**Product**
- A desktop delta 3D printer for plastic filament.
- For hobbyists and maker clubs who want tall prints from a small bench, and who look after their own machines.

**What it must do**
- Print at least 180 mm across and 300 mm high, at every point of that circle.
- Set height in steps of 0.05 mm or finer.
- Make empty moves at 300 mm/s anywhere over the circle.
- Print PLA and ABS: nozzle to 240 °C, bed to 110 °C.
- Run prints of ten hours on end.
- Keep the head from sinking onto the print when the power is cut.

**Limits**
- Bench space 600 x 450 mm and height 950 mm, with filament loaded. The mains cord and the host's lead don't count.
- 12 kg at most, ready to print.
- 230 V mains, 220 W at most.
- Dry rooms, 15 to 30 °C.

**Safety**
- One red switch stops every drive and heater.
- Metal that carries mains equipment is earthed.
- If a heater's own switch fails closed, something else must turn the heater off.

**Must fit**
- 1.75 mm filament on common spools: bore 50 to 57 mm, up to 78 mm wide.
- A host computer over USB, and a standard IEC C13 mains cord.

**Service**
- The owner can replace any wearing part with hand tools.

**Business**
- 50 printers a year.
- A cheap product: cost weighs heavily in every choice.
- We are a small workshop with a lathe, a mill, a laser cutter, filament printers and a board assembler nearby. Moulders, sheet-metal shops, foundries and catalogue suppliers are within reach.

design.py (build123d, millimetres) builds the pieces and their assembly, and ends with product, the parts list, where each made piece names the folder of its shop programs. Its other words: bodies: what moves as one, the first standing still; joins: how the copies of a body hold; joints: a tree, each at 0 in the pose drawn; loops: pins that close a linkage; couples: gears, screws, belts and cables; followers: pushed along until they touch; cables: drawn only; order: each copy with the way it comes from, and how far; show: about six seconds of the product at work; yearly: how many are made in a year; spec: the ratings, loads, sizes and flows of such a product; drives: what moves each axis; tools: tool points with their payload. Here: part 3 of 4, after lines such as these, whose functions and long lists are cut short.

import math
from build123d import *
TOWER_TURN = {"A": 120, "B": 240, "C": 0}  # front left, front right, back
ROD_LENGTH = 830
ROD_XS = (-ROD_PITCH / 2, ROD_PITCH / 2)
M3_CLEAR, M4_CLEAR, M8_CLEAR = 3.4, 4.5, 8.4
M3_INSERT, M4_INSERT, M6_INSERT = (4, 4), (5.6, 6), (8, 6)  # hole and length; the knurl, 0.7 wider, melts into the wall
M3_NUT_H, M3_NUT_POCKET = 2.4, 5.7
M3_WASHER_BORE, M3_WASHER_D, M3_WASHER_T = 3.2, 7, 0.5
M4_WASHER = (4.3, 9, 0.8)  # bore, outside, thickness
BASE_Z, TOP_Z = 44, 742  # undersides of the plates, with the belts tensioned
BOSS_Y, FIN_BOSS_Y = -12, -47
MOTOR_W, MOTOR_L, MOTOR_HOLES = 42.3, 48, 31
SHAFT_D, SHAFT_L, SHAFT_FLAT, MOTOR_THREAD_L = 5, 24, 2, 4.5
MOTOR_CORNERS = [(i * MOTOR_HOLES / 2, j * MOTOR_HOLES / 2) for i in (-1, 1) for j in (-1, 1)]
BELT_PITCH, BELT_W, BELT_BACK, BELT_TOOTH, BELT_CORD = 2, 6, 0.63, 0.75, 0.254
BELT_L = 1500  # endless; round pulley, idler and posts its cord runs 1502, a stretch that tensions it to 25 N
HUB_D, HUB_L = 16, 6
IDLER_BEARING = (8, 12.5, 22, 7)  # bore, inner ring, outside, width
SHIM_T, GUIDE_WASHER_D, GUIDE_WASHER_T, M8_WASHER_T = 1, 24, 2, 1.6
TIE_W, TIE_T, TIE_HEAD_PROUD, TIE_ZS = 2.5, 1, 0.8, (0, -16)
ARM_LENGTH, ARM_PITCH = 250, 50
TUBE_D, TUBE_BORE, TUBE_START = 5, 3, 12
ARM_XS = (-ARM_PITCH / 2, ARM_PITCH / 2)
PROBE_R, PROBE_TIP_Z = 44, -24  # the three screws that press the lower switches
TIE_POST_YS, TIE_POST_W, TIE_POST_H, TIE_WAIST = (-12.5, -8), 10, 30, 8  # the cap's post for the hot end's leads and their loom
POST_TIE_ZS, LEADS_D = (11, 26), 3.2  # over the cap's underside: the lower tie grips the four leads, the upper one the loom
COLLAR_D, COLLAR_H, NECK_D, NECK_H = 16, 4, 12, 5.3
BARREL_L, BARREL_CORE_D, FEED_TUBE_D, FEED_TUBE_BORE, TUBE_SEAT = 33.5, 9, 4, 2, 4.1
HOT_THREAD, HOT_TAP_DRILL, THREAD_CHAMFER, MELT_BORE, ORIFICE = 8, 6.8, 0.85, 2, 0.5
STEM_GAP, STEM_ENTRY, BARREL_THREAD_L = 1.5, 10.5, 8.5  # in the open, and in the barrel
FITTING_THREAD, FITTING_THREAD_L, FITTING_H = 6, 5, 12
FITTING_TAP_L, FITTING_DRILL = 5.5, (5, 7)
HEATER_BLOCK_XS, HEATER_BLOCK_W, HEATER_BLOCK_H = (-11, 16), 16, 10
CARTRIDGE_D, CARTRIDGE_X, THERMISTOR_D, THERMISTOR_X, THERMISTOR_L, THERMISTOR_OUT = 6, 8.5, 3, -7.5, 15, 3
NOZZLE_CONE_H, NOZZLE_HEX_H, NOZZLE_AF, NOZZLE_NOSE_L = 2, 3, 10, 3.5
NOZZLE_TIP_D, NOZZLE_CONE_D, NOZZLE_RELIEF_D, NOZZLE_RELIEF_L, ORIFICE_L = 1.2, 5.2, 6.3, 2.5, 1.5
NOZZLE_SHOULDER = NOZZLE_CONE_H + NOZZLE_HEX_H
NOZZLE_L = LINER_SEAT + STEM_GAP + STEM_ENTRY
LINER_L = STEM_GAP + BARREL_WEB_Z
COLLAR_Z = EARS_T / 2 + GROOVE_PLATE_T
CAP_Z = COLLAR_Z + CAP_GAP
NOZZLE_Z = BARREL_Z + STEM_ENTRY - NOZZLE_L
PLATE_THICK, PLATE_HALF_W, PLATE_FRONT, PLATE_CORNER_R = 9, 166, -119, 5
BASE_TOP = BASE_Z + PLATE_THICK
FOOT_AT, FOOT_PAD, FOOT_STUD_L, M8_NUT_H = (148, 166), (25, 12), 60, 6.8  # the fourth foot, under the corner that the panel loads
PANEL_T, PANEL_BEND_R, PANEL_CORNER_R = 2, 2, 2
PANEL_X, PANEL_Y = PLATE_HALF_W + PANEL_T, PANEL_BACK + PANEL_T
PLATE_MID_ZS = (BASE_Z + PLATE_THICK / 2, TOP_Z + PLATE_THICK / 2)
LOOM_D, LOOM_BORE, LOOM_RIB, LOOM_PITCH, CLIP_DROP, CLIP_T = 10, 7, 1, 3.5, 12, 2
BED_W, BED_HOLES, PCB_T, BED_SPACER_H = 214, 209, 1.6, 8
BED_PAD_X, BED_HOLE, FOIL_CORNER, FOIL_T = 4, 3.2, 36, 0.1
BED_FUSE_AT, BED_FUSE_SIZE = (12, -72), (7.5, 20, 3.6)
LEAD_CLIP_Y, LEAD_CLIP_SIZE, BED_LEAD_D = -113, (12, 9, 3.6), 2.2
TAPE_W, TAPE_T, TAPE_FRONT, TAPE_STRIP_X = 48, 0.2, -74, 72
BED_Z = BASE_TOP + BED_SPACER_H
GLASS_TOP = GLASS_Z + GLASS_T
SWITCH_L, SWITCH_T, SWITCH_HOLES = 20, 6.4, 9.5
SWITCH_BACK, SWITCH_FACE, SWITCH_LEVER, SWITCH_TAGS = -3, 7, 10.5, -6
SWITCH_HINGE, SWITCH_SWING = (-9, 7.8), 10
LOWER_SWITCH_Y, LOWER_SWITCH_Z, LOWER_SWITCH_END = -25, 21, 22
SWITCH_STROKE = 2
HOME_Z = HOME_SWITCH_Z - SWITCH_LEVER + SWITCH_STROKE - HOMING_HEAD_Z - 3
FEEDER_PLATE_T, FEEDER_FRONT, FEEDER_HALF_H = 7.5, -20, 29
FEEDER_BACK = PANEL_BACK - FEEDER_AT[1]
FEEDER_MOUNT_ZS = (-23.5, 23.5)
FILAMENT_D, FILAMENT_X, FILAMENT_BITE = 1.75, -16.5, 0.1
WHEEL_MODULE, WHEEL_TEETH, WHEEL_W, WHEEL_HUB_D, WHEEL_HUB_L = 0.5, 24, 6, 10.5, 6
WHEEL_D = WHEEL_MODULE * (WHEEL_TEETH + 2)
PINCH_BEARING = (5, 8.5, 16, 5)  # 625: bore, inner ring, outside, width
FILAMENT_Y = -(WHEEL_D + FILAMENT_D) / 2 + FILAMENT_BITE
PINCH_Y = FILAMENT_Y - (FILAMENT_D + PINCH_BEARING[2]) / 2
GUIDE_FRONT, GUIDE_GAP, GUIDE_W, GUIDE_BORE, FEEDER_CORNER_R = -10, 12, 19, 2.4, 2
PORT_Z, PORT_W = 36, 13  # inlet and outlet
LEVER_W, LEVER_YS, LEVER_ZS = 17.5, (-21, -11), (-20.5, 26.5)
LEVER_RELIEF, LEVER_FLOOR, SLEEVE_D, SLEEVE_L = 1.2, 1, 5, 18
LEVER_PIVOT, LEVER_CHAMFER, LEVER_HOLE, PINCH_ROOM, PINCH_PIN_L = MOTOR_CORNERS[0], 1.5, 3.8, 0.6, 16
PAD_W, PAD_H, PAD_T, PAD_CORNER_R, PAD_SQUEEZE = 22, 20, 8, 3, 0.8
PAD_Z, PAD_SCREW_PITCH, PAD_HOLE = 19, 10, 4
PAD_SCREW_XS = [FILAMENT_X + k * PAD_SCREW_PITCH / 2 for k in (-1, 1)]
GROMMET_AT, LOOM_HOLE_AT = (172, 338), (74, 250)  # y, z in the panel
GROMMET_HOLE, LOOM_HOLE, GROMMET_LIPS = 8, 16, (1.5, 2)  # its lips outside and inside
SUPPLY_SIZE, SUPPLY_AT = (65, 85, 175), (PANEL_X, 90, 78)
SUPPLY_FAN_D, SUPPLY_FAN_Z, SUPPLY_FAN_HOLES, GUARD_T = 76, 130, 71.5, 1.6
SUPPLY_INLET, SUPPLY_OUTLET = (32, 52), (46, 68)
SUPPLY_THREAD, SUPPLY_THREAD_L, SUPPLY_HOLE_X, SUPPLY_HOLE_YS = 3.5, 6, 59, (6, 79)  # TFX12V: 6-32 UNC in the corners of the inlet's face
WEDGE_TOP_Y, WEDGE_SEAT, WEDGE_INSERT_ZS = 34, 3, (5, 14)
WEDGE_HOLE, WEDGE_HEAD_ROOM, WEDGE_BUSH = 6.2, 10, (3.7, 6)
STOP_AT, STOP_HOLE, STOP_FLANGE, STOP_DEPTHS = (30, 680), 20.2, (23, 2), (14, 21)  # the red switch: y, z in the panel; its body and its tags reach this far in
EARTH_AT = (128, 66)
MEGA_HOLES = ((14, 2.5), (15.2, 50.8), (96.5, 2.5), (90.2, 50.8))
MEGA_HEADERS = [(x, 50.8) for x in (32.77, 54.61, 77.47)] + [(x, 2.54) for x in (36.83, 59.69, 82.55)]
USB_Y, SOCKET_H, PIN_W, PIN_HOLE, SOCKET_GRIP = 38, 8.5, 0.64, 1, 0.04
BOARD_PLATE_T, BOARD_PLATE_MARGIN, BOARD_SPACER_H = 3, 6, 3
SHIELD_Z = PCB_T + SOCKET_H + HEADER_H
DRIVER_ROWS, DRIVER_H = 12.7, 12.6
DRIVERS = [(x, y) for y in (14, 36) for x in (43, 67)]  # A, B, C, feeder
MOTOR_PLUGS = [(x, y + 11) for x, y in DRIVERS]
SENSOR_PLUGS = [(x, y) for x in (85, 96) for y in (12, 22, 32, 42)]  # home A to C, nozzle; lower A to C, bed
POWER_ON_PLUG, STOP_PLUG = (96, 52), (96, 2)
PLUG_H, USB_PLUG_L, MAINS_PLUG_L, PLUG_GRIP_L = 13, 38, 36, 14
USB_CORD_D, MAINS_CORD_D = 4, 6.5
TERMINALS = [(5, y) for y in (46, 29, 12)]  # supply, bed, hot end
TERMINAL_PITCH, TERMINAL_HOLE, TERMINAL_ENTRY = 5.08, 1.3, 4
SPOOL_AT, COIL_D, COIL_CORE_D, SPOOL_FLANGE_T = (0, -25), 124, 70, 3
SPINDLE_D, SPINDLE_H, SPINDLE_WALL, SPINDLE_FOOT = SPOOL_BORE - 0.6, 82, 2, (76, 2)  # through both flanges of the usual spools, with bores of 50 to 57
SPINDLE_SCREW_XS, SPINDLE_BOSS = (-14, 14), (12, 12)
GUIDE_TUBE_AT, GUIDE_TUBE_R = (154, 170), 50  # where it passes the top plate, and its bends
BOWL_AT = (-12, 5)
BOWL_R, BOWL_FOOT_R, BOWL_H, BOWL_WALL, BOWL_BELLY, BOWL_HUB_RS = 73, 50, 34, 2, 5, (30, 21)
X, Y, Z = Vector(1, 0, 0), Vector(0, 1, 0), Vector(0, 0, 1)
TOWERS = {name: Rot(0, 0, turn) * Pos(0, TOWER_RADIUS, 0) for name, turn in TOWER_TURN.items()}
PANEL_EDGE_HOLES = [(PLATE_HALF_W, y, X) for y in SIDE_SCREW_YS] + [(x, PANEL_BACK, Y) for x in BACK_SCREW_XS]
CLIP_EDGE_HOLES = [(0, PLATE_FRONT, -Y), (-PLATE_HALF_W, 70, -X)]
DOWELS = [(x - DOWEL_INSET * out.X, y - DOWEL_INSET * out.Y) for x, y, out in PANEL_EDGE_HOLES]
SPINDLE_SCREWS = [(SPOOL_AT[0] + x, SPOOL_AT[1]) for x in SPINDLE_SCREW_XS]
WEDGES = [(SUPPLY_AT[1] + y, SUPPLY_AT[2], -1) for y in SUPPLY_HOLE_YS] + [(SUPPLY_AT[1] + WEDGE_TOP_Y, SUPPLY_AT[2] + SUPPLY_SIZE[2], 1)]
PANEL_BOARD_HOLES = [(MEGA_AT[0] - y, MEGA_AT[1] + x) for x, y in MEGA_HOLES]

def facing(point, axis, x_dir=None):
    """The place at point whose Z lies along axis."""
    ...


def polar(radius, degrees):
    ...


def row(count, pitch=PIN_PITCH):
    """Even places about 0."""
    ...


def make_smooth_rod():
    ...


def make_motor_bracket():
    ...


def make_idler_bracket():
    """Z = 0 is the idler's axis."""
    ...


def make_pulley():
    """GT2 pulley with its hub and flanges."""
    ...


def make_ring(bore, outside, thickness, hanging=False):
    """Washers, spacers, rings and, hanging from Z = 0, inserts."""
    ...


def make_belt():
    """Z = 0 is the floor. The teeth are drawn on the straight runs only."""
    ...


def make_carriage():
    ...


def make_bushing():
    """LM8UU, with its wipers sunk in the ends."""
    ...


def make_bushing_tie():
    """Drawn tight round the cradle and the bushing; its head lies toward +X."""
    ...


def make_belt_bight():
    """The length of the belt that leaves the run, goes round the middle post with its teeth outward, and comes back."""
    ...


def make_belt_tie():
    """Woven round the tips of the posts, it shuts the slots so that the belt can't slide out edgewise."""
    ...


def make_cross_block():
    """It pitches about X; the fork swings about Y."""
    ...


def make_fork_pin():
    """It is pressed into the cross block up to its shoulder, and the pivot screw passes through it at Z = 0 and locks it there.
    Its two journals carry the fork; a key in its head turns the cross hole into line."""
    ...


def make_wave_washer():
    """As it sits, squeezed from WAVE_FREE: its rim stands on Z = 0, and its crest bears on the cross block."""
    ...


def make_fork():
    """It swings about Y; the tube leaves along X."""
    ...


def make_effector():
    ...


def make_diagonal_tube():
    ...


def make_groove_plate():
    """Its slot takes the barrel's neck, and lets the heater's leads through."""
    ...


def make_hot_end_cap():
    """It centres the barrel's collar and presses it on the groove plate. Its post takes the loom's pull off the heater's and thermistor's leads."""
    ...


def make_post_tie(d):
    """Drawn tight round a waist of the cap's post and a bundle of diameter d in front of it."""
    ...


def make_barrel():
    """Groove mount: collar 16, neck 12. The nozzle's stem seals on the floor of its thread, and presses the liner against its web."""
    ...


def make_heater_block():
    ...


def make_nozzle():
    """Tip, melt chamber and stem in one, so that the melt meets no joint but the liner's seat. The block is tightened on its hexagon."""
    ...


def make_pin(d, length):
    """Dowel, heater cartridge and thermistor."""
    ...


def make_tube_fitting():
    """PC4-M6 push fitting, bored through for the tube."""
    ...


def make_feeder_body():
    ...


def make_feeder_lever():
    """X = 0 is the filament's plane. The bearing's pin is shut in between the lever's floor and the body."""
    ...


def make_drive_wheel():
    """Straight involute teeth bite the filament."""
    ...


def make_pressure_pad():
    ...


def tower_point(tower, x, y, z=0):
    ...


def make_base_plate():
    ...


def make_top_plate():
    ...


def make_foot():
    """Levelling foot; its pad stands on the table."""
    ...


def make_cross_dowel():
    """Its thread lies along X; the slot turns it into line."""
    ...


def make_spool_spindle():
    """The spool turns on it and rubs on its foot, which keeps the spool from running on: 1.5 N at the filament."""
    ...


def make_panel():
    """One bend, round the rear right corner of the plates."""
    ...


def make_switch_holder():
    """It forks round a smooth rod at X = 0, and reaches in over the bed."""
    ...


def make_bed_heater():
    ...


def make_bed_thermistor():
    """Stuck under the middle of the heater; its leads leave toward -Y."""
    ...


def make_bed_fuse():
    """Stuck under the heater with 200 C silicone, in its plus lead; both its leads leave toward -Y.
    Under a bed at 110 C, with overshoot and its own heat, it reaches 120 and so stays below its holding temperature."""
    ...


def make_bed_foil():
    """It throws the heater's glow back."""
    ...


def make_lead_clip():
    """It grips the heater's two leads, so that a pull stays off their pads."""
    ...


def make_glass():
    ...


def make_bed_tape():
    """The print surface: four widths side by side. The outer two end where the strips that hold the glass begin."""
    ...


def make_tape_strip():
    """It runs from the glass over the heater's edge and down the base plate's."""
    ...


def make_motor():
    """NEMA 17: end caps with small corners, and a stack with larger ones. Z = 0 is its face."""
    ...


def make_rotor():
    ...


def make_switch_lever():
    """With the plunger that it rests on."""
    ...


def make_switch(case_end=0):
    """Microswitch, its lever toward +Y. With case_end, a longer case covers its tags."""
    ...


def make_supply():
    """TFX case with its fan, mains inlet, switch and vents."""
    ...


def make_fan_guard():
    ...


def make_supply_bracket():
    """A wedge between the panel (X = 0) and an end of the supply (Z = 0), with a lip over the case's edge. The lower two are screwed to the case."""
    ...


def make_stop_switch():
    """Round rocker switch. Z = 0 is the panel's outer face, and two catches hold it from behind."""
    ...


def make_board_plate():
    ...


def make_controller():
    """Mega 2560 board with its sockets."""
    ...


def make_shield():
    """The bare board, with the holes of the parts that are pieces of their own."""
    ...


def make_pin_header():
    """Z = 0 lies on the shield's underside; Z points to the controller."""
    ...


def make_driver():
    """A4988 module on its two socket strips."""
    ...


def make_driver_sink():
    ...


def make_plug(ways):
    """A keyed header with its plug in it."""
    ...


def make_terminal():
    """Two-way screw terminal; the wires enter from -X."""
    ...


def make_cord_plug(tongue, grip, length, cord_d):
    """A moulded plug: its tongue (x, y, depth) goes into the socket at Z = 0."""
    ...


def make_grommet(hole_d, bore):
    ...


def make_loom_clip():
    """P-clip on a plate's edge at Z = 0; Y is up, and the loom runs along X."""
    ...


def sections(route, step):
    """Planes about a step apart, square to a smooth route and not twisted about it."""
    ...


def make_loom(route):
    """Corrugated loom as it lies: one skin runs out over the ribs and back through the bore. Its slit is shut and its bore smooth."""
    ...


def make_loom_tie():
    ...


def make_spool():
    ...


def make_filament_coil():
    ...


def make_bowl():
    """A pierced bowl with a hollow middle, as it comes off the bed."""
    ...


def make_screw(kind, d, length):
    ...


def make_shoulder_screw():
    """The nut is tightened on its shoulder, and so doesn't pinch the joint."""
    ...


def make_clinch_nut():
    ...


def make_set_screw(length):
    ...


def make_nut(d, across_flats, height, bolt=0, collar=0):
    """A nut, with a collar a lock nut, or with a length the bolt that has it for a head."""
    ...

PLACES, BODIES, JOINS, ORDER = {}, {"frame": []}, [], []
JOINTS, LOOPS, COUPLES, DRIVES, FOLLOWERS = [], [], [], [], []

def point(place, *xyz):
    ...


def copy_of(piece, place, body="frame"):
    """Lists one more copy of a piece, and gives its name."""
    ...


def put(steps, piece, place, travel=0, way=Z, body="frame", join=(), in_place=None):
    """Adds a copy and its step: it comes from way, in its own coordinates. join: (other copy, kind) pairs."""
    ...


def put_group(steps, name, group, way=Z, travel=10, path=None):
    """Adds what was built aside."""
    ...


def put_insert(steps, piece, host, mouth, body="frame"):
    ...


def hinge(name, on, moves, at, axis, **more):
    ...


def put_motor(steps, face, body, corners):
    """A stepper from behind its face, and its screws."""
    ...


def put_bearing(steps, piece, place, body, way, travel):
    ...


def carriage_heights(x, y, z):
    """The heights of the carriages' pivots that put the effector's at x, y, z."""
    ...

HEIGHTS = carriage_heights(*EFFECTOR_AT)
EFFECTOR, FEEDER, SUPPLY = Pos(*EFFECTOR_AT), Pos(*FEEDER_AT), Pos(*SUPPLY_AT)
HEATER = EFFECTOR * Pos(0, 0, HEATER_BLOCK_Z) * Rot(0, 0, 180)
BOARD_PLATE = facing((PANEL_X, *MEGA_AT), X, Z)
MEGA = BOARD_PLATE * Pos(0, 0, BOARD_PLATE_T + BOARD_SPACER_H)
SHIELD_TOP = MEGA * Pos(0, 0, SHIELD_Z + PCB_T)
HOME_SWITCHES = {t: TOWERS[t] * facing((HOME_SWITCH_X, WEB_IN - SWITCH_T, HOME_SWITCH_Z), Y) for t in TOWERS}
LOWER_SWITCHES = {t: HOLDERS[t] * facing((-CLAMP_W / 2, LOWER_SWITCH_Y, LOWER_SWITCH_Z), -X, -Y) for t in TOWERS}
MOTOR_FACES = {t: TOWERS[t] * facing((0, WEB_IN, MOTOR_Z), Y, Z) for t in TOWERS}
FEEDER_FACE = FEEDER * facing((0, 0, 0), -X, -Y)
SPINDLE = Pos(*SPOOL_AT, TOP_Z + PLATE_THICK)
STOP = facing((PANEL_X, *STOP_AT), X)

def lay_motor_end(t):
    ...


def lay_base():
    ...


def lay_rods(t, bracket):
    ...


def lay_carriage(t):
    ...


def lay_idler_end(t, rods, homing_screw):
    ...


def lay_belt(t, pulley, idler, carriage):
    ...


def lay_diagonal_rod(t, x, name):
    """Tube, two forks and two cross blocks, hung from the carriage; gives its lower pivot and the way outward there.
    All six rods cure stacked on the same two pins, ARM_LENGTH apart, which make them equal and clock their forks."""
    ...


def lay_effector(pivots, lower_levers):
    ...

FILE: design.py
def lay_feeder(panel_steps):
    steps, arm = [], []
    body = put(steps, "Feeder body", FEEDER)
    for x in PAD_SCREW_XS:
        put_insert(steps, "M3 insert", body, FEEDER * facing((x, GUIDE_FRONT, PAD_Z), -Y))
    for z in FEEDER_MOUNT_ZS:
        put_insert(steps, "M4 insert", body, FEEDER * facing((FILAMENT_X, FEEDER_BACK, z), Y))
    ports = [FEEDER * facing((FILAMENT_X, FILAMENT_Y, side * PORT_Z), side * Z) for side in (-1, 1)]
    for port in ports:
        put_insert(steps, "M6 insert", body, port)
    motor = put_motor(steps, FEEDER_FACE, "feeder", [(-y, z) for y, z in MOTOR_CORNERS if (y, z) != LEVER_PIVOT])
    hub = FEEDER_FACE * Pos(0, 0, -FILAMENT_X - WHEEL_W / 2 - WHEEL_HUB_L)
    put(steps, "Drive wheel", hub, SHAFT_L, body="feeder")
    put(steps, "Short set screw", hub * facing((SHAFT_FLAT + 3, 0, WHEEL_HUB_L / 2), X), 6, body="feeder")  # on the shaft's flat, with thread lock
    lever = put(arm, "Feeder lever", FEEDER * Pos(FILAMENT_X, 0, 0))
    put_bearing(arm, "Pinch", FEEDER * facing((FILAMENT_X + PINCH_BEARING[3] / 2, PINCH_Y, 0), -X), "pinch roller", -X, 16)
    put(arm, "Pinch pin", FEEDER * facing((FILAMENT_X - LEVER_W / 2 + LEVER_FLOOR, PINCH_Y, 0), X), 19)
    pivot = FEEDER * facing((-FEEDER_PLATE_T, *LEVER_PIVOT), -X)
    put(steps, "M3 washer", pivot * Pos(0, 0, -M3_WASHER_T), 3)
    put_group(steps, "feeder lever", arm, -Y, 15)
    put(steps, "Lever sleeve", pivot, SLEEVE_L + 2)
    put(steps, "M3 washer", pivot * Pos(0, 0, SLEEVE_L), 3)
    put(steps, "Lever screw", pivot * Pos(0, 0, SLEEVE_L + M3_WASHER_T), 32)
    pad_y = LEVER_YS[0] + PAD_SQUEEZE
    put(steps, "Pressure pad", FEEDER * facing((FILAMENT_X, pad_y, PAD_Z), -Y), 10)
    for x in PAD_SCREW_XS:
        seat = FEEDER * facing((x, pad_y - PAD_T, PAD_Z), -Y)
        put(steps, "M3 washer", seat, 3)
        put(steps, "Pad screw", seat * Pos(0, 0, M3_WASHER_T), 27)
    for port in ports:
        put(steps, "Tube fitting", port, 7)
    put_group(panel_steps, "feeder", steps, -Y, 30)
    for z in FEEDER_MOUNT_ZS:
        put(panel_steps, "Panel screw", FEEDER * facing((FILAMENT_X, FEEDER_BACK + PANEL_T, z), Y), 14)
    hinge("feeder", "frame", "feeder", FEEDER.position, -X)
    DRIVES.append({"joint": "feeder", "by": motor, "rated": 0.26, "peak": 0.36, "speed": 450})


def lay_supply(panel_steps):
    steps = []
    supply = put(steps, "Supply", SUPPLY)
    guard = SUPPLY * facing((SUPPLY_SIZE[0], SUPPLY_SIZE[1] / 2, SUPPLY_FAN_Z), X)
    put(steps, "Fan guard", guard, 4)
    for x in row(2, SUPPLY_FAN_HOLES):
        for y in row(2, SUPPLY_FAN_HOLES):
            put(steps, "Guard screw", guard * Pos(x, y, GUARD_T), 10)
    for y, z, way in WEDGES:
        place = facing((PANEL_X, y, z), way * Z)
        wedge = put(steps, "Supply bracket", place, 8)
        for dz in WEDGE_INSERT_ZS:
            put_insert(steps, "M4 insert", wedge, place * facing((0, 0, dz), -X))
        if way < 0:  # a bush takes the screw's grip; under one of the two heads lies the tag of the panel's earth wire
            put(steps, "Supply bush", place * Pos(SUPPLY_HOLE_X, 0, 0), 12)
            put(steps, "Earth tag" if y == WEDGES[0][0] else "M4 washer", place * Pos(SUPPLY_HOLE_X, 0, WEDGE_SEAT), 12)
            put(steps, "Supply screw", place * Pos(SUPPLY_HOLE_X, 0, WEDGE_SEAT + M4_WASHER[2]), 12)
    put_group(panel_steps, "supply", steps, X, 20)
    for y, z, way in WEDGES:
        for dz in WEDGE_INSERT_ZS:
            put(panel_steps, "Panel screw", facing((PLATE_HALF_W, y, z + way * dz), -X), 14)
    return supply


def lay_boards(panel_steps):
    put(panel_steps, "Board plate", BOARD_PLATE, 5)
    for x, y in MEGA_HOLES:
        put(panel_steps, "Board spacer", BOARD_PLATE * Pos(x, y, BOARD_PLATE_T), 5)
    mega = put(panel_steps, "Controller", MEGA, 5)
    for x, y in MEGA_HOLES:
        put(panel_steps, "Board screw", MEGA * Pos(x, y, PCB_T), 14)
    steps = []
    shield = put(steps, "Shield", MEGA * Pos(0, 0, SHIELD_Z))
    soldered = [(shield, "solder")]  # a driver's sockets and a plug's header; each is drawn as one with what plugs into it
    for x, y in MEGA_HEADERS:
        put(steps, "Pin header", MEGA * facing((x, y, SHIELD_Z), -Z), 5, join=soldered + [(mega, "press")])
    for spot in DRIVERS:
        driver = put(steps, "Stepper driver", SHIELD_TOP * Pos(*spot), 5, join=soldered)
        put(steps, "Driver heat sink", SHIELD_TOP * Pos(*spot, DRIVER_H), 3, join=[(driver, "glue")])
    for piece, spots in (("Motor plug", MOTOR_PLUGS), ("Sensor plug", [*SENSOR_PLUGS, POWER_ON_PLUG, STOP_PLUG]), ("Supply terminal", TERMINALS[:1]), ("Heater terminal", TERMINALS[1:])):
        for spot in spots:
            put(steps, piece, SHIELD_TOP * Pos(*spot), 5, join=soldered)
    put_group(panel_steps, "shield", steps, X, 12)
    return mega


def lay_top_and_panel():
    steps = []
    put(steps, "Top plate", Pos(0, 0, TOP_Z))
    parts = []
    spindle = put(parts, "Spool spindle", SPINDLE)
    for x in SPINDLE_SCREW_XS:
        put_insert(parts, "M4 insert", spindle, SPINDLE * facing((x, 0, 0), -Z))
    put_group(steps, "spindle", parts)
    for spot in SPINDLE_SCREWS:
        put(steps, "Plate screw", facing((*spot, TOP_Z), -Z), 18)
    put(steps, "Tube fitting", Pos(*GUIDE_TUBE_AT, TOP_Z + PLATE_THICK), 7)
    put_group(ORDER, "top plate", steps, Z, ROD_LENGTH - TOP_Z + 10)
    for tower in TOWERS.values():
        for x in ROD_XS:
            put(ORDER, "Plate screw", tower * Pos(x, BOSS_Y, TOP_Z + PLATE_THICK), 18)
    steps = []
    panel = put(steps, "Panel", Pos())
    put(steps, "Lead grommet", facing((PANEL_X, *GROMMET_AT), X), 8, join=[(panel, "snap")])
    put(steps, "Loom grommet", facing((PANEL_X, *LOOM_HOLE_AT), X), 8, join=[(panel, "snap")])
    put(steps, "Stop switch", STOP, STOP_DEPTHS[1] + 3, join=[(panel, "snap")])
    for y, z in PANEL_BOARD_HOLES:
        put(steps, "Clinch nut", facing((PLATE_HALF_W, y, z), -X), 4, join=[(panel, "press")])
    put(steps, "Panel screw", facing((PLATE_HALF_W, *EARTH_AT), -X), 14)
    put(steps, "Earth tag", facing((PANEL_X, *EARTH_AT), X), 11)
    put(steps, "Earth nut", facing((PANEL_X + 0.8, *EARTH_AT), X), 10)
    lay_feeder(steps)
    supply, mega = lay_supply(steps), lay_boards(steps)
    put_group(ORDER, "panel", steps, X + Y, 40)
    for z in PLATE_MID_ZS:
        for (x, y, out), spot in zip(PANEL_EDGE_HOLES, DOWELS):
            put(ORDER, "Cross dowel", facing((*spot, z), Z, out), PLATE_THICK + 2)
            seat = facing(Vector(x, y, z) + out * PANEL_T, out)
            if z > TOP_Z:  # a washer bridges each slot
                put(ORDER, "M4 washer", seat, 3)
                seat *= Pos(0, 0, M4_WASHER[2])
            put(ORDER, "Edge screw", seat, 22)
    clips = []
    for x, y, out in CLIP_EDGE_HOLES:
        place = facing((x, y, PLATE_MID_ZS[1]), out, Z.cross(out))
        clips.append(put(ORDER, "Loom clip", place, 10))
        put(ORDER, "Clip screw", place * Pos(0, 0, CLIP_T), 12)
    put(ORDER, "USB plug", MEGA * facing((-6.3, USB_Y, 7), -X), 10, join=[(mega, "press")])
    put(ORDER, "Mains plug", SUPPLY * facing((*SUPPLY_INLET, 0), -Z), 18, join=[(supply, "press")])
    return clips


ENDS = {t: lay_motor_end(t) for t in TOWERS}
PRINT_SURFACE, LOWER_LEVERS = lay_base(), {}
for tower_name, (motor_bracket, drive_pulley) in ENDS.items():
    tower_rods, LOWER_LEVERS[tower_name] = lay_rods(tower_name, motor_bracket)
    tower_carriage, tower_screw = lay_carriage(tower_name)
    lay_belt(tower_name, drive_pulley, lay_idler_end(tower_name, tower_rods, tower_screw), tower_carriage)
HOT_END_CAP = lay_effector([lay_diagonal_rod(name[0], ARM_XS[int(name[1]) - 1], name) for name in ("C1", "C2", "A2", "B1", "A1", "B2")], LOWER_LEVERS)  # from the back to the front
FRONT_CLIP, BACK_CLIP = lay_top_and_panel()
SPOOL = SPINDLE * Pos(0, 0, SPINDLE_FOOT[1])
ORDER.append({"put": [copy_of("Spool", SPOOL, "spool"), copy_of("Filament coil", SPOOL * Pos(0, 0, SPOOL_FLANGE_T), "spool")], "from": Z, "travel": 90})
hinge("spool", "frame", "spool", SPOOL.position, Z, lifts_off=True)
ORDER.append({"put": [copy_of("Bowl", Pos(*BOWL_AT, GLASS_TOP + TAPE_T))], "path": [Z * 0.5, -Y * BED_W]})
JOINS.append(["Bowl-1", PRINT_SURFACE, "rests"])

# ---------------------------------------------------------------- cables
# Rails
#   230 V, 1 A: mains cord to the supply's fused inlet.
#     The supply's case is earthed by the cord, and the panel by a wire from the case to a stud of its own.
#   12 V, 14.5 A of the supply's 22: to the shield's green terminal by two 1.5 mm2 leads. They are live only while Q3 holds the supply's PS_ON wire low.
#     11 A fuse: bed heater (1.3 ohm, 9.2 A) and its 152 C thermal fuse, switched by Q1, by the twisted pair over the table;
#     6.5 A fuse: heater cartridge (3.3 A), switched by Q2, through the effector's loom; and the four drivers (2 A in all).
#     PS_ON is the heaters' second cut-out: the controller turns Q3 off when one runs away or loses its thermistor (Q2 shorted, a chafed lead).
#     Q3 is an open collector with its base pulled down, so the supply is also off while the controller is unpowered, or reset by its watchdog.
#   5 V, 0.1 A: from the host's lead, or the shield's regulator behind a diode, to the controller, the drivers' logic and the pull-ups.
# Motors A, B, C and the feeder's: one A4988 each (set to 1.4 A, 2 A at most), four leads to a keyed plug. No brakes, no encoders.
# Home switches: a pair each through the top looms; lower switches: a pair each under the panel's foot; all to controller inputs.
# PS_ON: a pair from the supply to a keyed plug, and on to Q3, which the controller's D12 turns on. Between plug and Q3 it runs through the red switch
#   on the panel, by a pair in the front loom. That switch is the machine's stop, and cuts every drive and heater.
# Thermistors: the nozzle's pair in the effector's loom, the bed's over the table; both to analogue inputs.

CABLES = []
RED, BLACK, WHITE, GREEN, BLUE, PINK = "#c8302c plastic", "black plastic", "white plastic", "#1f8a50 plastic", "#2a8fdc plastic", "#e88aa0 plastic"
PTFE = "#d9dccf plastic"


def cable(d, finish, points, on_effector=0):
    """A cable through points, of which the first on_effector ride on the effector."""
    points = [Vector(p) for p in points]
    unit = [(b - a).normalized() for a, b in zip(points, points[1:])]
    ways = [(a + b).normalized() for a, b in zip(unit[:1] + unit, unit + unit[-1:])]
    CABLES.append({"d": d, "finish": finish, "through": [["effector" if k < on_effector else "frame", p, way] for k, (p, way) in enumerate(zip(points, ways))]})


def laid_along(route, step, radius=0, lay=1, phase=0):
    """Points a step apart on a smooth route, wound round it at radius, one turn in lay."""
    return [plane.from_local_coords(polar(radius, phase + 360 * k * step / lay)) for k, plane in enumerate(sections(route, step))]


def tie_round(centre, ahead, radius, on_effector=False):
    cable(2, WHITE, [point(facing(centre, ahead), *polar(radius, turn), turn / 400) for turn in range(0, 406, 45)], 10 * on_effector)


def twisted(d, colours, starts, route, ends, lay=90):
    """Wires twisted along one route; starts and ends give each wire's own first and last points."""
    for k, (colour, start, end) in enumerate(zip(colours, starts, ends)):
        cable(d, colour, [*start, *laid_along(route, lay / 4, d * (0.3 + len(colours) / 8), lay, 360 * k / len(colours)), *end])


def into_plug(spot, ways):
    return [[point(SHIELD_TOP, spot[0] + x, spot[1], PLUG_H + z) for z in (7, -3)] for x in row(ways)]


def into_terminal(spot):
    """Plus, then minus."""
    return [[point(SHIELD_TOP, spot[0] - x, spot[1] + y, TERMINAL_ENTRY) for x in (10, 1)] for y in row(2, TERMINAL_PITCH)]


def shifted(route, *by):
    return [Vector(p) + Vector(*by) for p in route]


def over(spot, height, *by):
    return point(SHIELD_TOP, *spot, PLUG_H + height) + Vector(*by or (0, 0, 0))


# Motors
RISER = [(150, 112, 13), (178, 104, 13), (205, 90, 18), (235, 70, 28), (254, 60, 50), (256, 55, 85), (246, 50, 125), (240, 45, 160)]
UNDER_BASE = {"A": [(-92, -32, 18), (-40, 10, 12), (60, 80, 11)], "B": [(72, -66, 18), (56, -20, 12), (92, 80, 11)], "C": [(34, 96, 18), (62, 84, 14), (108, 104, 13)]}
MOTOR_COLOURS = (RED, BLUE, GREEN, BLACK)
from_motor = lambda face: [[point(face, x, MOTOR_W / 2 + 2.5, -MOTOR_L - z) for z in (0, 6)] for x in row(4, 2)]
for k, t in enumerate(TOWERS):
    twisted(1.3, MOTOR_COLOURS, from_motor(MOTOR_FACES[t]), [*UNDER_BASE[t], *shifted(RISER, 3 * k - 3, 5 * k - 5, 0), over(MOTOR_PLUGS[k], 24, 0, 5, -6)], into_plug(MOTOR_PLUGS[k], 4))
for k, (colour, start, end) in enumerate(zip(MOTOR_COLOURS, from_motor(FEEDER_FACE), into_plug(MOTOR_PLUGS[3], 4))):
    through = [Vector(x, *GROMMET_AT) + (0, *polar(1, 90 * k)) for x in (PLATE_HALF_W - 2, PANEL_X + 4)]
    hanging = laid_along([(186, 163, 335), (205, 136, 323), (227, 92, 292), (248, 70, 252), (252, 48, 222), over(MOTOR_PLUGS[3], 22, 0, 4, 0)], 22, 1.1, 90, 90 * k)
    cable(1.3, colour, [start[0], *through, *hanging, *end])

# Home switches, in the looms under the top plate and down the outside of the panel
clip_loop = lambda x, y: (x, y, PLATE_MID_ZS[1] - CLIP_DROP)
BACK_LOOM = [(-20, 140, 735), (-70, 146, 735), (-125, 134, 735), (-160, 104, 734), clip_loop(-PLATE_HALF_W, 78), clip_loop(-PLATE_HALF_W, 62), (-158, 20, 730), (-140, -25, 728)]
FRONT_LOOM = [(-112, -92, 731), (-81, -109, 728), (-40, -118, 730), clip_loop(-8, PLATE_FRONT), clip_loop(8, PLATE_FRONT), (50, -117, 735), (88, -108, 735), (116, -84, 734), (138, -54, 726), (156, -39, 712),
              (174, -31, 691), (198, -25, 667), (217, -20, 633), (224, -15, 593), (222, -10, 535), (222, -5, 483), (236, 0, 434), (261, 5, 385), (286, 10, 331), (296, 15, 282), (295, 20, 234)]
LOOM_TIES = [(222, -5, 483), (287.5, 10.5, 326), (295.5, 19.7, 238), FRONT_LOOM[0]]
LOOM_TAIL = [(283, 22, 195), (259, 25, 171), (235, 28, 178), (228, 28, 208)]
LOOM = put(ORDER, "Front loom", Pos(), join=[(FRONT_CLIP, "clamp")], in_place="threaded")
put(ORDER, "Back loom", Pos(), join=[(BACK_CLIP, "clamp")], in_place="threaded")
BESIDE_LOOM = [*FRONT_LOOM[:15], *shifted(FRONT_LOOM[15:16], 7, 5, 0), *shifted(FRONT_LOOM[16:18], 9, -1, 3), *FRONT_LOOM[18:]]
HOME_ROUTES = {"A": [(-126, -76, 731), *FRONT_LOOM], "B": [(138, -54, 728), *FRONT_LOOM[9:]], "C": [(-14, 146, 733), *BACK_LOOM[1:], (-128, -62, 729), *BESIDE_LOOM]}
for k, t in enumerate(TOWERS):
    tags = [[point(HOME_SWITCHES[t], x, y, z) for y, z in ((SWITCH_TAGS, 3.2), (SWITCH_TAGS - 2, -3))] for x in (-7.5, 0)]
    twisted(1.6, ((PINK, BLUE), (PINK, RED), (BLUE, BLUE))[k], tags, [*HOME_ROUTES[t], *shifted(LOOM_TAIL, 0, 3 * k - 3, 3 * k - 3), over(SENSOR_PLUGS[k], 18, 0, 0, -5)], into_plug(SENSOR_PLUGS[k], 2), 120)
stop_tags = [[point(STOP, x, 0, -STOP_DEPTHS[1] - z) for z in (0, 4)] for x in row(2, 7)]  # the red switch's pair enters the loom's slit at the panel's edge
twisted(1.1, (GREEN, GREEN), stop_tags, [(144, 10, 686), (150, -14, 694), (162, -27, 699), *FRONT_LOOM[10:], *shifted(LOOM_TAIL, 0, 6, 6), over(STOP_PLUG, 18, 0, 0, -5)], into_plug(STOP_PLUG, 2), 120)
for near in LOOM_TIES:
    plane = min(sections(FRONT_LOOM, LOOM_PITCH / 2)[2:-2:2], key=lambda plane: (plane.origin - near).length)
    put(ORDER, "Loom tie", facing(plane.origin - plane.z_dir * TIE_W / 2, plane.z_dir, X - plane.z_dir * plane.z_dir.X), join=[(LOOM, "tie")], in_place="tied")
tie_round(LOOM_TAIL[0], Vector(LOOM_TAIL[1]) - FRONT_LOOM[-1], 5)
cable(2, WHITE, [point(PLACES["Loom tie"][0], x, 0, TIE_W / 2) for x in (LOOM_D - 1, 65)])  # the upper tie's tail

# Lower switches: down beside the motor bracket and under the base
LOWER_ROUTES = {"A": [(-20, -60, 6), (100, 70, 6)], "B": [(128, 30, 6), (132, 90, 7)], "C": [(-30, 84, 6), (50, 68, 6)]}
for k, t in enumerate(TOWERS):
    outlets = [[point(LOWER_SWITCHES[t], 0, y, SWITCH_T + z) for z in (0, 3)] for y in (-3.6, -5)]
    down = [tower_point(t, *p) for p in ((-49, -14, 65), (-50, 0, 56), (-48, 4, 38), (-46, -8, 14), (-44, -40, 6))]
    twisted(1.1, (BLACK, BLACK), outlets, [*down, *LOWER_ROUTES[t], *shifted(RISER, 7, 3 * k, -4), (238, 40, 215), over(SENSOR_PLUGS[4 + k], 20, 0, 3, -4)], into_plug(SENSOR_PLUGS[4 + k], 2), 80)

for k in (3, 5):  # round the rising bundle
    tie_round(Vector(RISER[k]) + (2, 1, 0), Vector(RISER[k + 1]) - RISER[k - 1], 10)

# Hot end: the loom arches over to the panel, with the feed tube along it. It bends with every move, and so is drawn without its ribs
LEADS_TIED = Vector(0, TIE_POST_YS[0] - LEADS_D / 2, CAP_Z + POST_TIE_ZS[0])
LOOM_TIED = Vector(0, TIE_POST_YS[0] - LOOM_D / 2, CAP_Z + POST_TIE_ZS[1])
ARCH_RISE = [(-2, -14, 74), (-10, -8, 138), (16, 5, 197)]
ARCH_START = [point(EFFECTOR, *p) for p in (LOOM_TIED - Z * 7, LOOM_TIED + Z * 5, *ARCH_RISE)]
ARCH_END = [(50, 84, 447), (80, 104, 451), (106, 112, 430), (126, 106, 385), (132, 96, 335), (126, 84, 290), (134, 76, 260), (PLATE_HALF_W - 10, *LOOM_HOLE_AT),
            (PLATE_HALF_W, *LOOM_HOLE_AT), (PANEL_X + 6, *LOOM_HOLE_AT), (190, 73, 260), (210, 72, 270), (234, 72, 271)]
cable(LOOM_D, BLACK, ARCH_START + ARCH_END, len(ARCH_START))
HOT_LEADS = ((1.6, RED, CARTRIDGE_X, 0, X * 0.8, [(254, 70, 262), (262, 64, 225), (244, 56, 160), (216, 48, 132)], into_terminal(TERMINALS[2])),
             (0.8, GREEN, THERMISTOR_X, THERMISTOR_OUT, Y * 1.2, [(250, 68, 270), (246, 52, 252), over(SENSOR_PLUGS[3], 20, 0, 8, 2)], into_plug(SENSOR_PLUGS[3], 2)))
for d, colour, x, proud, lane, tail, ends in HOT_LEADS:
    for side, end in zip((-1, 1), ends):
        out = [point(HEATER, x - side * 0.6 * d, HEATER_BLOCK_W / 2 + dy, HEATER_BLOCK_H / 2 + dz) for dy, dz in ((proud, 0), (8, 4))]
        up_the_post = [point(EFFECTOR, *p) for p in ((0, -16, -6), LEADS_TIED - Z * 10, LEADS_TIED + Z * 2)]
        cable(d, colour, [*out, *shifted(up_the_post + ARCH_START + ARCH_END + tail, *lane * side), *end], len(out + up_the_post + ARCH_START))
for piece, z in zip(("Leads tie", "Arch tie"), POST_TIE_ZS):
    put(ORDER, piece, EFFECTOR * Pos(0, 0, CAP_Z + z), body="effector", join=[(HOT_END_CAP, "tie")], in_place="tied")
for x, way in ((PANEL_X + GROMMET_LIPS[0], X), (PLATE_HALF_W - GROMMET_LIPS[1], -X)):  # a tie on each side keeps the loom from sliding in its grommet
    put(ORDER, "Loom tie", facing(Vector(x, *LOOM_HOLE_AT) + way * TIE_HEAD_PROUD, way, Z), in_place="tied")
INLET, OUTLET = (point(FEEDER, FILAMENT_X, FILAMENT_Y, side * PORT_Z) for side in (-1, 1))
FEED_TUBE = [point(EFFECTOR, 0, 0, z) for z in (COLLAR_Z + COLLAR_H - FITTING_DRILL[1], COLLAR_Z + COLLAR_H + FITTING_H + 4)] + [point(EFFECTOR, *Vector(p) + by) for p, by in zip(ARCH_RISE, ((4, 6, 0), (4, 6, 0), (-3, 5, 4)))]
cable(FEED_TUBE_D, PTFE, [*FEED_TUBE, (46, 84, 455), (70, 119, 456), OUTLET + (-3, -7, 66), OUTLET + Z * (FITTING_H + 6), OUTLET - Z * FITTING_DRILL[1]], len(FEED_TUBE))
ARCH = [Vector(p) for p in ARCH_START + ARCH_END]
for k, toward_tube in ((2, (1.2, 1.8, 0)), (3, (1.2, 1.8, 0)), (4, (-1, 1.5, 1.2)), (5, (0, 0, 2))):  # round loom and tube
    tie_round(ARCH[k] + toward_tube, ARCH[k + 1] - ARCH[k - 1], LOOM_D / 2 + 3, k < len(ARCH_START))
tie_round(ARCH[7], ARCH[8] - ARCH[6], LOOM_D / 2 + 1)

# A guide tube, gripped by the fittings in the top plate and the feeder's inlet, leads the filament from the spool down the panel's corner
# and up again. It takes the pull, so its bends keep their radius and strain the filament by 1.8 %


def bend(start, ahead, aside, degrees):
    """Points on a bend of the guide tube, which leaves start along ahead and turns toward aside."""
    return [start + aside * (GUIDE_TUBE_R - x) + ahead * y for x, y in (polar(GUIDE_TUBE_R, turn) for turn in range(0, degrees + 1, 30))]


TOP_FITTING, TO_SPOOL, TO_SIDE = Vector(*GUIDE_TUBE_AT, TOP_Z + PLATE_THICK), Vector(*polar(1, 247)), Vector(*polar(1, -44))
GUIDE_TUBE = [INLET + Z * FITTING_DRILL[1], INLET - Z * (FITTING_H + 6), *bend(INLET - Z * 85, -Z, TO_SIDE, 180), (160, 100, 265), (159, 116, 340), (156, 150, 560),
              TOP_FITTING - Z * 40, TOP_FITTING - Z * PLATE_THICK, TOP_FITTING + Z * FITTING_H / 2, *bend(TOP_FITTING + Z * (FITTING_H + 2), Z, TO_SPOOL, 90)][::-1]
cable(FEED_TUBE_D, PTFE, GUIDE_TUBE)
OFF_COIL = Vector(*SPOOL_AT, GUIDE_TUBE[0].Z) + Vector(*polar(COIL_D / 2 - 1, -23))
cable(FILAMENT_D, "#18221b plastic", [OFF_COIL, *GUIDE_TUBE, OUTLET - Z * FITTING_DRILL[1]])

# Bed
TABLE_LOOP = [(6, -130, 50), (14, -142, 20), (34, -158, 4), (70, -168, 4), (116, -170, 4), (175, -147, 4), (227, -98, 4), (261, -46, 4), (275, 17, 4), (256, 48, 6), (226, 44, 22), (210, 34, 70), (200, 27, 122)]
BED_PADS = [(x, -BED_W / 2 + 10, BED_Z - BED_LEAD_D / 2) for x in (BED_PAD_X, -BED_PAD_X)]
FUSE_LEADS = [(BED_FUSE_AT[0] + x, BED_FUSE_AT[1] - BED_FUSE_SIZE[1] / 2, BED_Z - BED_FUSE_SIZE[2] / 2) for x in (2, -2)]
in_clip = lambda side: [(side * BED_LEAD_D / 2, LEAD_CLIP_Y + y, BASE_TOP + LEAD_CLIP_SIZE[2] / 2) for y in (5, -7)]
twisted(BED_LEAD_D, (RED, BLACK), [[FUSE_LEADS[0], (11, -98, 56), *in_clip(1)], [BED_PADS[1], *in_clip(-1)]], TABLE_LOOP, into_terminal(TERMINALS[1]), 36)
cable(BED_LEAD_D, RED, [FUSE_LEADS[1], BED_PADS[0]])
cable(6, BLUE, [(6, -130, 50), (10, -135, 33)])  # shrink sleeve
twisted(0.9, (BLACK, BLACK), [[(x, -6, BED_Z - 0.6), (x - 2, -24, BED_Z - 2)] for x in row(2, 1.6)],
        [(-6, -50, 57), (-8, -80, 55), (-9, -105, 56), (-9, -122, 55), (-8, -135, 44), (0, -152, 12), (40, -178, 3), (120, -152, 3), (196, -76, 3), (232, 0, 4), (248, 42, 30), (250, 44, 110), (240, 26, 210), over(SENSOR_PLUGS[7], 18, 0, 0, -5)], into_plug(SENSOR_PLUGS[7], 2), 120)

# Supply, earth, mains and the host's lead
DC_OUT = point(SUPPLY, *SUPPLY_OUTLET, SUPPLY_SIZE[2] + 3)
twisted(2.8, ("#e0c030 plastic", BLACK), [[DC_OUT + (0, y, z) for z in (0, 8)] for y in row(2, 3.4)],
        [DC_OUT + (10, -2, 20), DC_OUT + (28, -12, 10), (248, 110, 150), (246, 74, 100), (226, 30, 108), (202, 12, 126)], into_terminal(TERMINALS[0]), 120)
twisted(1.1, (GREEN, BLACK), [[DC_OUT + (-3.5, y, z) for z in (0, 8)] for y in row(2, 1.6)],
        [DC_OUT + (-2, -8, 24), (216, 120, 284), (222, 70, 286), (226, 26, 276), over(POWER_ON_PLUG, 18, 0, 2, 5)], into_plug(POWER_ON_PLUG, 2), 120)
cable(2.4, "#8fae2a plastic", [point(SUPPLY, 63.2, SUPPLY_HOLE_YS[0], -5), point(SUPPLY, 71, 9, -9), point(SUPPLY, 62, 21, -15), (PANEL_X + 9, EARTH_AT[0] - 6, EARTH_AT[1] - 8), (PANEL_X + 1.8, EARTH_AT[0], EARTH_AT[1] - 4)])
MAINS = point(SUPPLY, *SUPPLY_INLET, -MAINS_PLUG_L)
cable(MAINS_CORD_D, "black rubber", [MAINS + Z * PLUG_GRIP_L, MAINS, MAINS + (2, -2, -12), (226, 126, 5), (262, 100, 3.3), (325, 116, 3.3), (360, 126, 3.3)])
USB = point(MEGA, -6.3 - USB_PLUG_L, USB_Y, 7)
cable(USB_CORD_D, "#ddd3b4 plastic", [USB + Z * PLUG_GRIP_L, USB - Z * 10, (190, 14, 75), (205, 11, 45), (228, 6, 12), (257, -25, 2.2), (290, -70, 2.2)])
put(ORDER, "Ferrite", facing((189.3, 14.2, 76.5), (15, -3, -30)), 40)



def move_to(x, y, z, seconds, feed, **more):
    heights = carriage_heights(x, y, z - NOZZLE_Z)
    turns = {"feeder": feed, "pinch roller": -feed * WHEEL_D / PINCH_BEARING[2], "spool": feed * WHEEL_D / COIL_D}
    return {"move": {**{f"carriage {t}": heights[t] - HEIGHTS[t] for t in TOWERS}, **turns}, "seconds": seconds, **more}


RIM_Z = GLASS_TOP + TAPE_T + BOWL_H + 0.6
HOME_NOZZLE_Z = HOME_Z - carriage_heights(0, 0, -NOZZLE_Z)["C"]
on_rim = lambda turn: [centre + out for centre, out in zip(BOWL_AT, polar(BOWL_R - 1, 180 + turn))]
SHOW = [move_to(*on_rim(0), RIM_Z + 30, 0.2, 0), move_to(0, 0, HOME_NOZZLE_Z, 0.9, 0)]
for t, seconds in (("B", 0.9), ("C", 0.35), ("A", 0.35)):  # a probe screw trips each switch before the nozzle reaches the bed's level
    pressed = point(LOWER_SWITCHES[t], -SWITCH_HINGE[0] - 0.5, SWITCH_LEVER - SWITCH_STROKE, SWITCH_T / 2)
    probing = pressed - Vector(*polar(PROBE_R, TOWER_TURN[t] + 150), PROBE_TIP_Z - NOZZLE_Z)
    above = probing + Z * 80
    SHOW += [move_to(*above, seconds, 0), move_to(*probing, 0.25, 0), move_to(*above, 0.2, 0)]
SHOW += [move_to(*on_rim(0), RIM_Z + 20, 0.2, 0), move_to(*on_rim(0), RIM_Z, 0.15, 0)]
SHOW += [move_to(*on_rim(turn), RIM_Z, 0.09, turn, steady=True) for turn in range(15, 361, 15)]

if __name__ == "__main__":
    def copies(piece, shape):
        return [place * shape for place in PLACES[piece]]

    def bearing_rings(bore, ring, outside, width):
        return make_ring(bore, ring, width), make_ring(ring + 0.1, outside, width)

    idler_rings, pinch_rings = bearing_rings(*IDLER_BEARING), bearing_rings(*PINCH_BEARING)
    insert = lambda d, size: make_ring(d, *size, hanging=True)
    assembly = Compound(children=[
        *copies("Base plate", make_base_plate()),  # Base plate
        *copies("Top plate", make_top_plate()),  # Top plate
        *copies("Panel", make_panel()),  # Panel

        *copies("Smooth rod", make_smooth_rod()),  # Smooth rod
        *copies("Motor bracket", make_motor_bracket()),  # Motor bracket
        *copies("Idler bracket", make_idler_bracket()),  # Idler bracket
        *copies("Switch holder", make_switch_holder()),  # Switch holder
        *copies("Motor", make_motor()),  # Motor
        *copies("Rotor", make_rotor()),  # Rotor
        *copies("Pulley", make_pulley()),  # Pulley
        *copies("Belt", make_belt()),  # Belt
        *copies("Belt bight", make_belt_bight()),  # Belt bight
        *copies("Belt tie", make_belt_tie()),  # Belt tie
        *copies("Idler inner ring", idler_rings[0]),  # Idler inner ring
        *copies("Idler outer ring", idler_rings[1]),  # Idler outer ring
        *copies("Carriage", make_carriage()),  # Carriage
        *copies("Bushing", make_bushing()),  # Bushing
        *copies("Bushing tie", make_bushing_tie()),  # Bushing tie
        *copies("Cross block", make_cross_block()),  # Cross block
        *copies("Fork", make_fork()),  # Fork
        *copies("Fork pin", make_fork_pin()),  # Fork pin
        *copies("Diagonal tube", make_diagonal_tube()),  # Diagonal tube
        *copies("Effector", make_effector()),  # Effector
        *copies("Groove plate", make_groove_plate()),  # Groove plate
        *copies("Hot end cap", make_hot_end_cap()),  # Hot end cap
        *copies("Barrel", make_barrel()),  # Barrel
        *copies("Liner", make_ring(FEED_TUBE_BORE, FEED_TUBE_D, LINER_L)),  # Liner
        *copies("Heater block", make_heater_block()),  # Heater block
        *copies("Nozzle", make_nozzle()),  # Nozzle
        *copies("Heater cartridge", make_pin(CARTRIDGE_D - 0.04, HEATER_BLOCK_W)),  # Heater cartridge
        *copies("Nozzle thermistor", make_pin(THERMISTOR_D - 0.04, THERMISTOR_L)),  # Nozzle thermistor
        *copies("Tube fitting", make_tube_fitting()),  # Tube fitting
        *copies("Feeder body", make_feeder_body()),  # Feeder body
        *copies("Feeder lever", make_feeder_lever()),  # Feeder lever
        *copies("Drive wheel", make_drive_wheel()),  # Drive wheel
        *copies("Pinch inner ring", pinch_rings[0]),  # Pinch inner ring
        *copies("Pinch outer ring", pinch_rings[1]),  # Pinch outer ring
        *copies("Pinch pin", make_pin(PINCH_BEARING[0], PINCH_PIN_L)),  # Pinch pin
        *copies("Lever sleeve", make_ring(3.1, SLEEVE_D, SLEEVE_L)),  # Lever sleeve
        *copies("Pressure pad", make_pressure_pad()),  # Pressure pad
        *copies("Bed heater", make_bed_heater()),  # Bed heater
        *copies("Bed thermistor", make_bed_thermistor()),  # Bed thermistor
        *copies("Bed fuse", make_bed_fuse()),  # Bed fuse
        *copies("Bed foil", make_bed_foil()),  # Bed foil
        *copies("Lead clip", make_lead_clip()),  # Lead clip
        *copies("Bed spacer", make_ring(3.2, 6, BED_SPACER_H)),  # Bed spacer
        *copies("Glass", make_glass()),  # Glass
        *copies("Bed tape", make_bed_tape()),  # Bed tape
        *copies("Tape strip", make_tape_strip()),  # Tape strip
        *copies("Home switch", make_switch()),  # Home switch
        *copies("Switch lever", make_switch_lever()),  # Switch lever
        *copies("Lower switch", make_switch(LOWER_SWITCH_END)),  # Lower switch
        *copies("Lower lever", make_switch_lever()),  # Lower lever
        *copies("Supply", make_supply()),  # Supply
        *copies("Fan guard", make_fan_guard()),  # Fan guard
        *copies("Supply bracket", make_supply_bracket()),  # Supply bracket
        *copies("Supply bush", make_ring(*WEDGE_BUSH, WEDGE_SEAT)),  # Supply bush
        *copies("Board plate", make_board_plate()),  # Board plate
        *copies("Board spacer", make_ring(2.7, 5, BOARD_SPACER_H)),  # Board spacer
        *copies("Controller", make_controller()),  # Controller
        *copies("Shield", make_shield()),  # Shield
        *copies("Pin header", make_pin_header()),  # Pin header
        *copies("Stepper driver", make_driver()),  # Stepper driver
        *copies("Driver heat sink", make_driver_sink()),  # Driver heat sink
        *copies("Motor plug", make_plug(4)),  # Motor plug
        *copies("Sensor plug", make_plug(2)),  # Sensor plug
        *copies("Supply terminal", make_terminal()),  # Supply terminal
        *copies("Heater terminal", make_terminal()),  # Heater terminal
        *copies("USB plug", make_cord_plug((8, 7, 8), (12, 11), USB_PLUG_L, USB_CORD_D)),  # USB plug
        *copies("Mains plug", make_cord_plug((20, 28, 15), (22, 30), MAINS_PLUG_L, MAINS_CORD_D)),  # Mains plug
        *copies("Earth tag", make_ring(4.3, 9, 0.8)),  # Earth tag
        *copies("Lead grommet", make_grommet(GROMMET_HOLE, 5)),  # Lead grommet
        *copies("Loom grommet", make_grommet(LOOM_HOLE, LOOM_D + 1)),  # Loom grommet
        *copies("Loom clip", make_loom_clip()),  # Loom clip
        *copies("Front loom", make_loom(FRONT_LOOM)),  # Front loom
        *copies("Back loom", make_loom(BACK_LOOM)),  # Back loom
        *copies("Loom tie", make_loom_tie()),  # Loom tie
        *copies("Leads tie", make_post_tie(LEADS_D)),  # Leads tie
        *copies("Arch tie", make_post_tie(LOOM_D)),  # Arch tie
        *copies("Ferrite", make_ring(4.2, 14, 32)),  # Ferrite
        *copies("Stop switch", make_stop_switch()),  # Stop switch
        *copies("Foot", make_foot()),  # Foot
        *copies("Spool spindle", make_spool_spindle()),  # Spool spindle
        *copies("Spool", make_spool()),  # Spool
        *copies("Filament coil", make_filament_coil()),  # Filament coil
        *copies("Bowl", make_bowl()),  # Bowl
        *copies("Clamp screw", make_screw("cap", 3, 16)),  # Clamp screw
        *copies("Idler clamp screw", make_screw("cap", 3, 20)),  # Idler clamp screw
        *copies("Motor screw", make_screw("cap", 3, 8)),  # Motor screw
        *copies("Pivot screw", make_shoulder_screw()),  # Pivot screw
        *copies("Probe screw", make_screw("cap", 3, 25)),  # Probe screw
        *copies("Homing screw", make_screw("cap", 3, 16)),  # Homing screw
        *copies("Cap screw", make_screw("cap", 3, 20)),  # Cap screw
        *copies("Lever screw", make_screw("cap", 3, 30)),  # Lever screw
        *copies("Pad screw", make_screw("cap", 3, 25)),  # Pad screw
        *copies("Supply screw", make_screw("button", SUPPLY_THREAD, 7.9)),  # Supply screw
        *copies("Bed screw", make_screw("button", 3, 25)),  # Bed screw
        *copies("Guard screw", make_screw("button", 3, 8)),  # Guard screw
        *copies("Clip screw", make_screw("button", 3, 10)),  # Clip screw
        *copies("Board screw", make_screw("cap", 2.5, 12)),  # Board screw
        *copies("Switch screw", make_screw("button", 2.2, 13)),  # Switch screw
        *copies("Plate screw", make_screw("cap", 4, 16)),  # Plate screw
        *copies("Edge screw", make_screw("button", 4, 20)),  # Edge screw
        *copies("Holder screw", make_screw("cap", 4, 45)),  # Holder screw
        *copies("Panel screw", make_screw("button", 4, 10)),  # Panel screw
        *copies("Pulley set screw", make_set_screw(6)),  # Pulley set screw
        *copies("Block set screw", make_set_screw(4)),  # Block set screw
        *copies("Short set screw", make_set_screw(3)),  # Short set screw
        *copies("Idler bolt", make_nut(8, 13, 5.3, bolt=35)),  # Idler bolt
        *copies("M3 nut", make_nut(3, 5.5, M3_NUT_H)),  # M3 nut
        *copies("Lock nut", make_nut(3, 5.5, M3_NUT_H, collar=1.6)),  # Lock nut
        *copies("Earth nut", make_nut(4, 7, 3.2, collar=1.8)),  # Earth nut
        *copies("Clinch nut", make_clinch_nut()),  # Clinch nut
        *copies("Pivot nut", make_nut(2.5, 5, 2, collar=0.75)),  # Pivot nut
        *copies("Cross dowel", make_cross_dowel()),  # Cross dowel
        *copies("M8 nut", make_nut(8, 13, M8_NUT_H)),  # M8 nut
        *copies("M3 washer", make_ring(M3_WASHER_BORE, M3_WASHER_D, M3_WASHER_T)),  # M3 washer
        *copies("M4 washer", make_ring(*M4_WASHER)),  # M4 washer
        *copies("Wave washer", make_wave_washer()),  # Wave washer
        *copies("M8 washer", make_ring(M8_CLEAR, 16, M8_WASHER_T)),  # M8 washer
        *copies("Guide washer", make_ring(M8_CLEAR, GUIDE_WASHER_D, GUIDE_WASHER_T)),  # Guide washer
        *copies("Shim", make_ring(8.1, 12, SHIM_T)),  # Shim
        *copies("M3 insert", insert(3, M3_INSERT)),  # M3 insert
        *copies("M4 insert", insert(4, M4_INSERT)),  # M4 insert
        *copies("M6 insert", insert(6, M6_INSERT)),  # M6 insert
    ])


def made(piece, material, finish, **more):
    return {piece: {"folder": piece.lower().replace(" ", "_"), "material": material, "finish": finish, **more}}


def bought(name, finish=None, material=None, grams=None, **more):
    given = {"bought": name, "finish": finish, "material": material, "grams": grams, **more}
    return {key: value for key, value in given.items() if value}


def thread(male, d, pitch, start, end):
    return {"male": male, "d": d, "pitch": pitch, "from": start, "to": end}


NATURAL, PURPLE = "#eeeadb plastic", "#7a3a5e anodised"
STEPPER = "NEMA 17 stepper motor 48 mm, 1.8 deg, 1.7 A, 0.44 N m, detent 0.026 N m"
SWITCH, CASED_SWITCH = "lever microswitch 20 x 10, 5 A", "lever microswitch in a case with leads, 5 A"
FILAMENT = "spool of 1.75 mm filament"
FAN_SCREWS = [Vector(SUPPLY_SIZE[0], SUPPLY_SIZE[1] / 2 + y, SUPPLY_FAN_Z + z) for y in row(2, SUPPLY_FAN_HOLES) for z in row(2, SUPPLY_FAN_HOLES)]
UNC_PITCH = 25.4 / 32
SUPPLY_THREADS = [thread(False, 3, 0.5, p, p - X * 8) for p in FAN_SCREWS] + [thread(False, SUPPLY_THREAD, UNC_PITCH, [SUPPLY_HOLE_X, y, 0], [SUPPLY_HOLE_X, y, SUPPLY_THREAD_L]) for y in SUPPLY_HOLE_YS]
m8 = lambda male, z0, z1: thread(male, HOT_THREAD, 1.25, [0, 0, z0], [0, 0, z1])
heat_set = lambda d, pitch, size: bought(f"knurled heat-set insert, M{d} thread, {size[1]} long, for a hole of {size[0]}", "brass", "brass", threads=[thread(False, d, pitch, [0, 0, 0], [0, 0, -size[1]])])
forming = lambda length: bought(f"thread-forming cap screw M3x{length}", "zinc steel", "steel", threads=[thread(True, 3, -0.5, [0, 0, 0], [0, 0, -length])])

product = {
    "name": "Linear delta 3D printer",
    "yearly": 50,
    "pieces": {
        **made("Base plate", "acrylic", "clear"),
        **made("Top plate", "acrylic", "#46524f plastic"),
        **made("Panel", "aluminium 5052-H32", "aluminium"),
        **made("Smooth rod", "hardened shaft steel", "steel"),
        **made("Motor bracket", "PETG", NATURAL),
        **made("Idler bracket", "PETG", NATURAL),
        **made("Switch holder", "ABS", NATURAL),
        **made("Carriage", "PETG", NATURAL),
        **made("Cross block", "PETG", NATURAL),
        **made("Fork", "PETG", NATURAL),
        **made("Fork pin", "stainless steel 303", "stainless steel"),
        **made("Effector", "ABS", NATURAL),
        **made("Groove plate", "acrylic", "clear"),
        **made("Hot end cap", "ABS", NATURAL),
        **made("Barrel", "PPS-GF40", "black plastic", threads=[m8(False, 0, BARREL_THREAD_L)]),
        **made("Heater block", "aluminium 6061-T6", "aluminium", threads=[m8(False, 0, HEATER_BLOCK_H)]),
        **made("Nozzle", "brass C360", "brass", threads=[m8(True, NOZZLE_L - NOZZLE_NOSE_L, NOZZLE_SHOULDER + NOZZLE_RELIEF_L)]),
        **made("Feeder body", "PETG", NATURAL),
        **made("Feeder lever", "PETG", NATURAL),
        **made("Drive wheel", "brass C360", "brass"),
        **made("Pressure pad", "rubber NBR", "black rubber"),
        **made("Supply bracket", "PETG", "#f07a28 plastic"),
        **made("Spool spindle", "PETG", NATURAL),
        **made("Board plate", "acrylic", "clear"),
        **made("Shield", "FR4", "#1c2a22 plastic"),
        "Motor": bought(STEPPER, "black paint", "steel", 250, threads=[thread(False, 3, 0.5, [*c, 0], [*c, -MOTOR_THREAD_L]) for c in MOTOR_CORNERS]),
        "Rotor": bought(STEPPER, "steel", "steel", 100),
        "Pulley": bought("GT2 timing pulley, 40 teeth, 6 mm belt, bore 5, two flanges", PURPLE, "aluminium 6061-T6", threads=[thread(False, 3, 0.5, [HUB_D / 2, 0, HUB_L / 2], [SHAFT_FLAT, 0, HUB_L / 2])]),
        "Belt": bought(f"endless GT2 toothed belt, {BELT_L} x {BELT_W}, glass cord", "black rubber", "rubber CR"),
        "Belt bight": bought("the same endless GT2 belt, where it is woven round the post", "black rubber", "rubber CR"),
        "Belt tie": bought("cable tie 2.5 x 140", NATURAL, "PA6"),
        "Bushing tie": bought("cable tie 2.5 x 100", "white plastic", "PA6"),
        "Idler inner ring": bought("BEARING 608"), "Idler outer ring": bought("BEARING 608"),
        "Pinch inner ring": bought("BEARING 625"), "Pinch outer ring": bought("BEARING 625"),
        "Pinch pin": bought("ISO2338 5x16"),
        "Bushing": bought("LM8UU linear ball bushing", "steel", "steel", 13),
        "Diagonal tube": bought(f"pultruded carbon tube 5 x 3, bought cut to {ARM_LENGTH - 2 * TUBE_START} +-0.1", "black plastic", "carbon fibre", 4.4),
        "Liner": bought(f"PTFE tube 4 x 2, cut to {LINER_L + 0.3:g}", "white plastic", "PTFE"),  # drawn as fitted: squeezed by 0.3, it seals on its seat
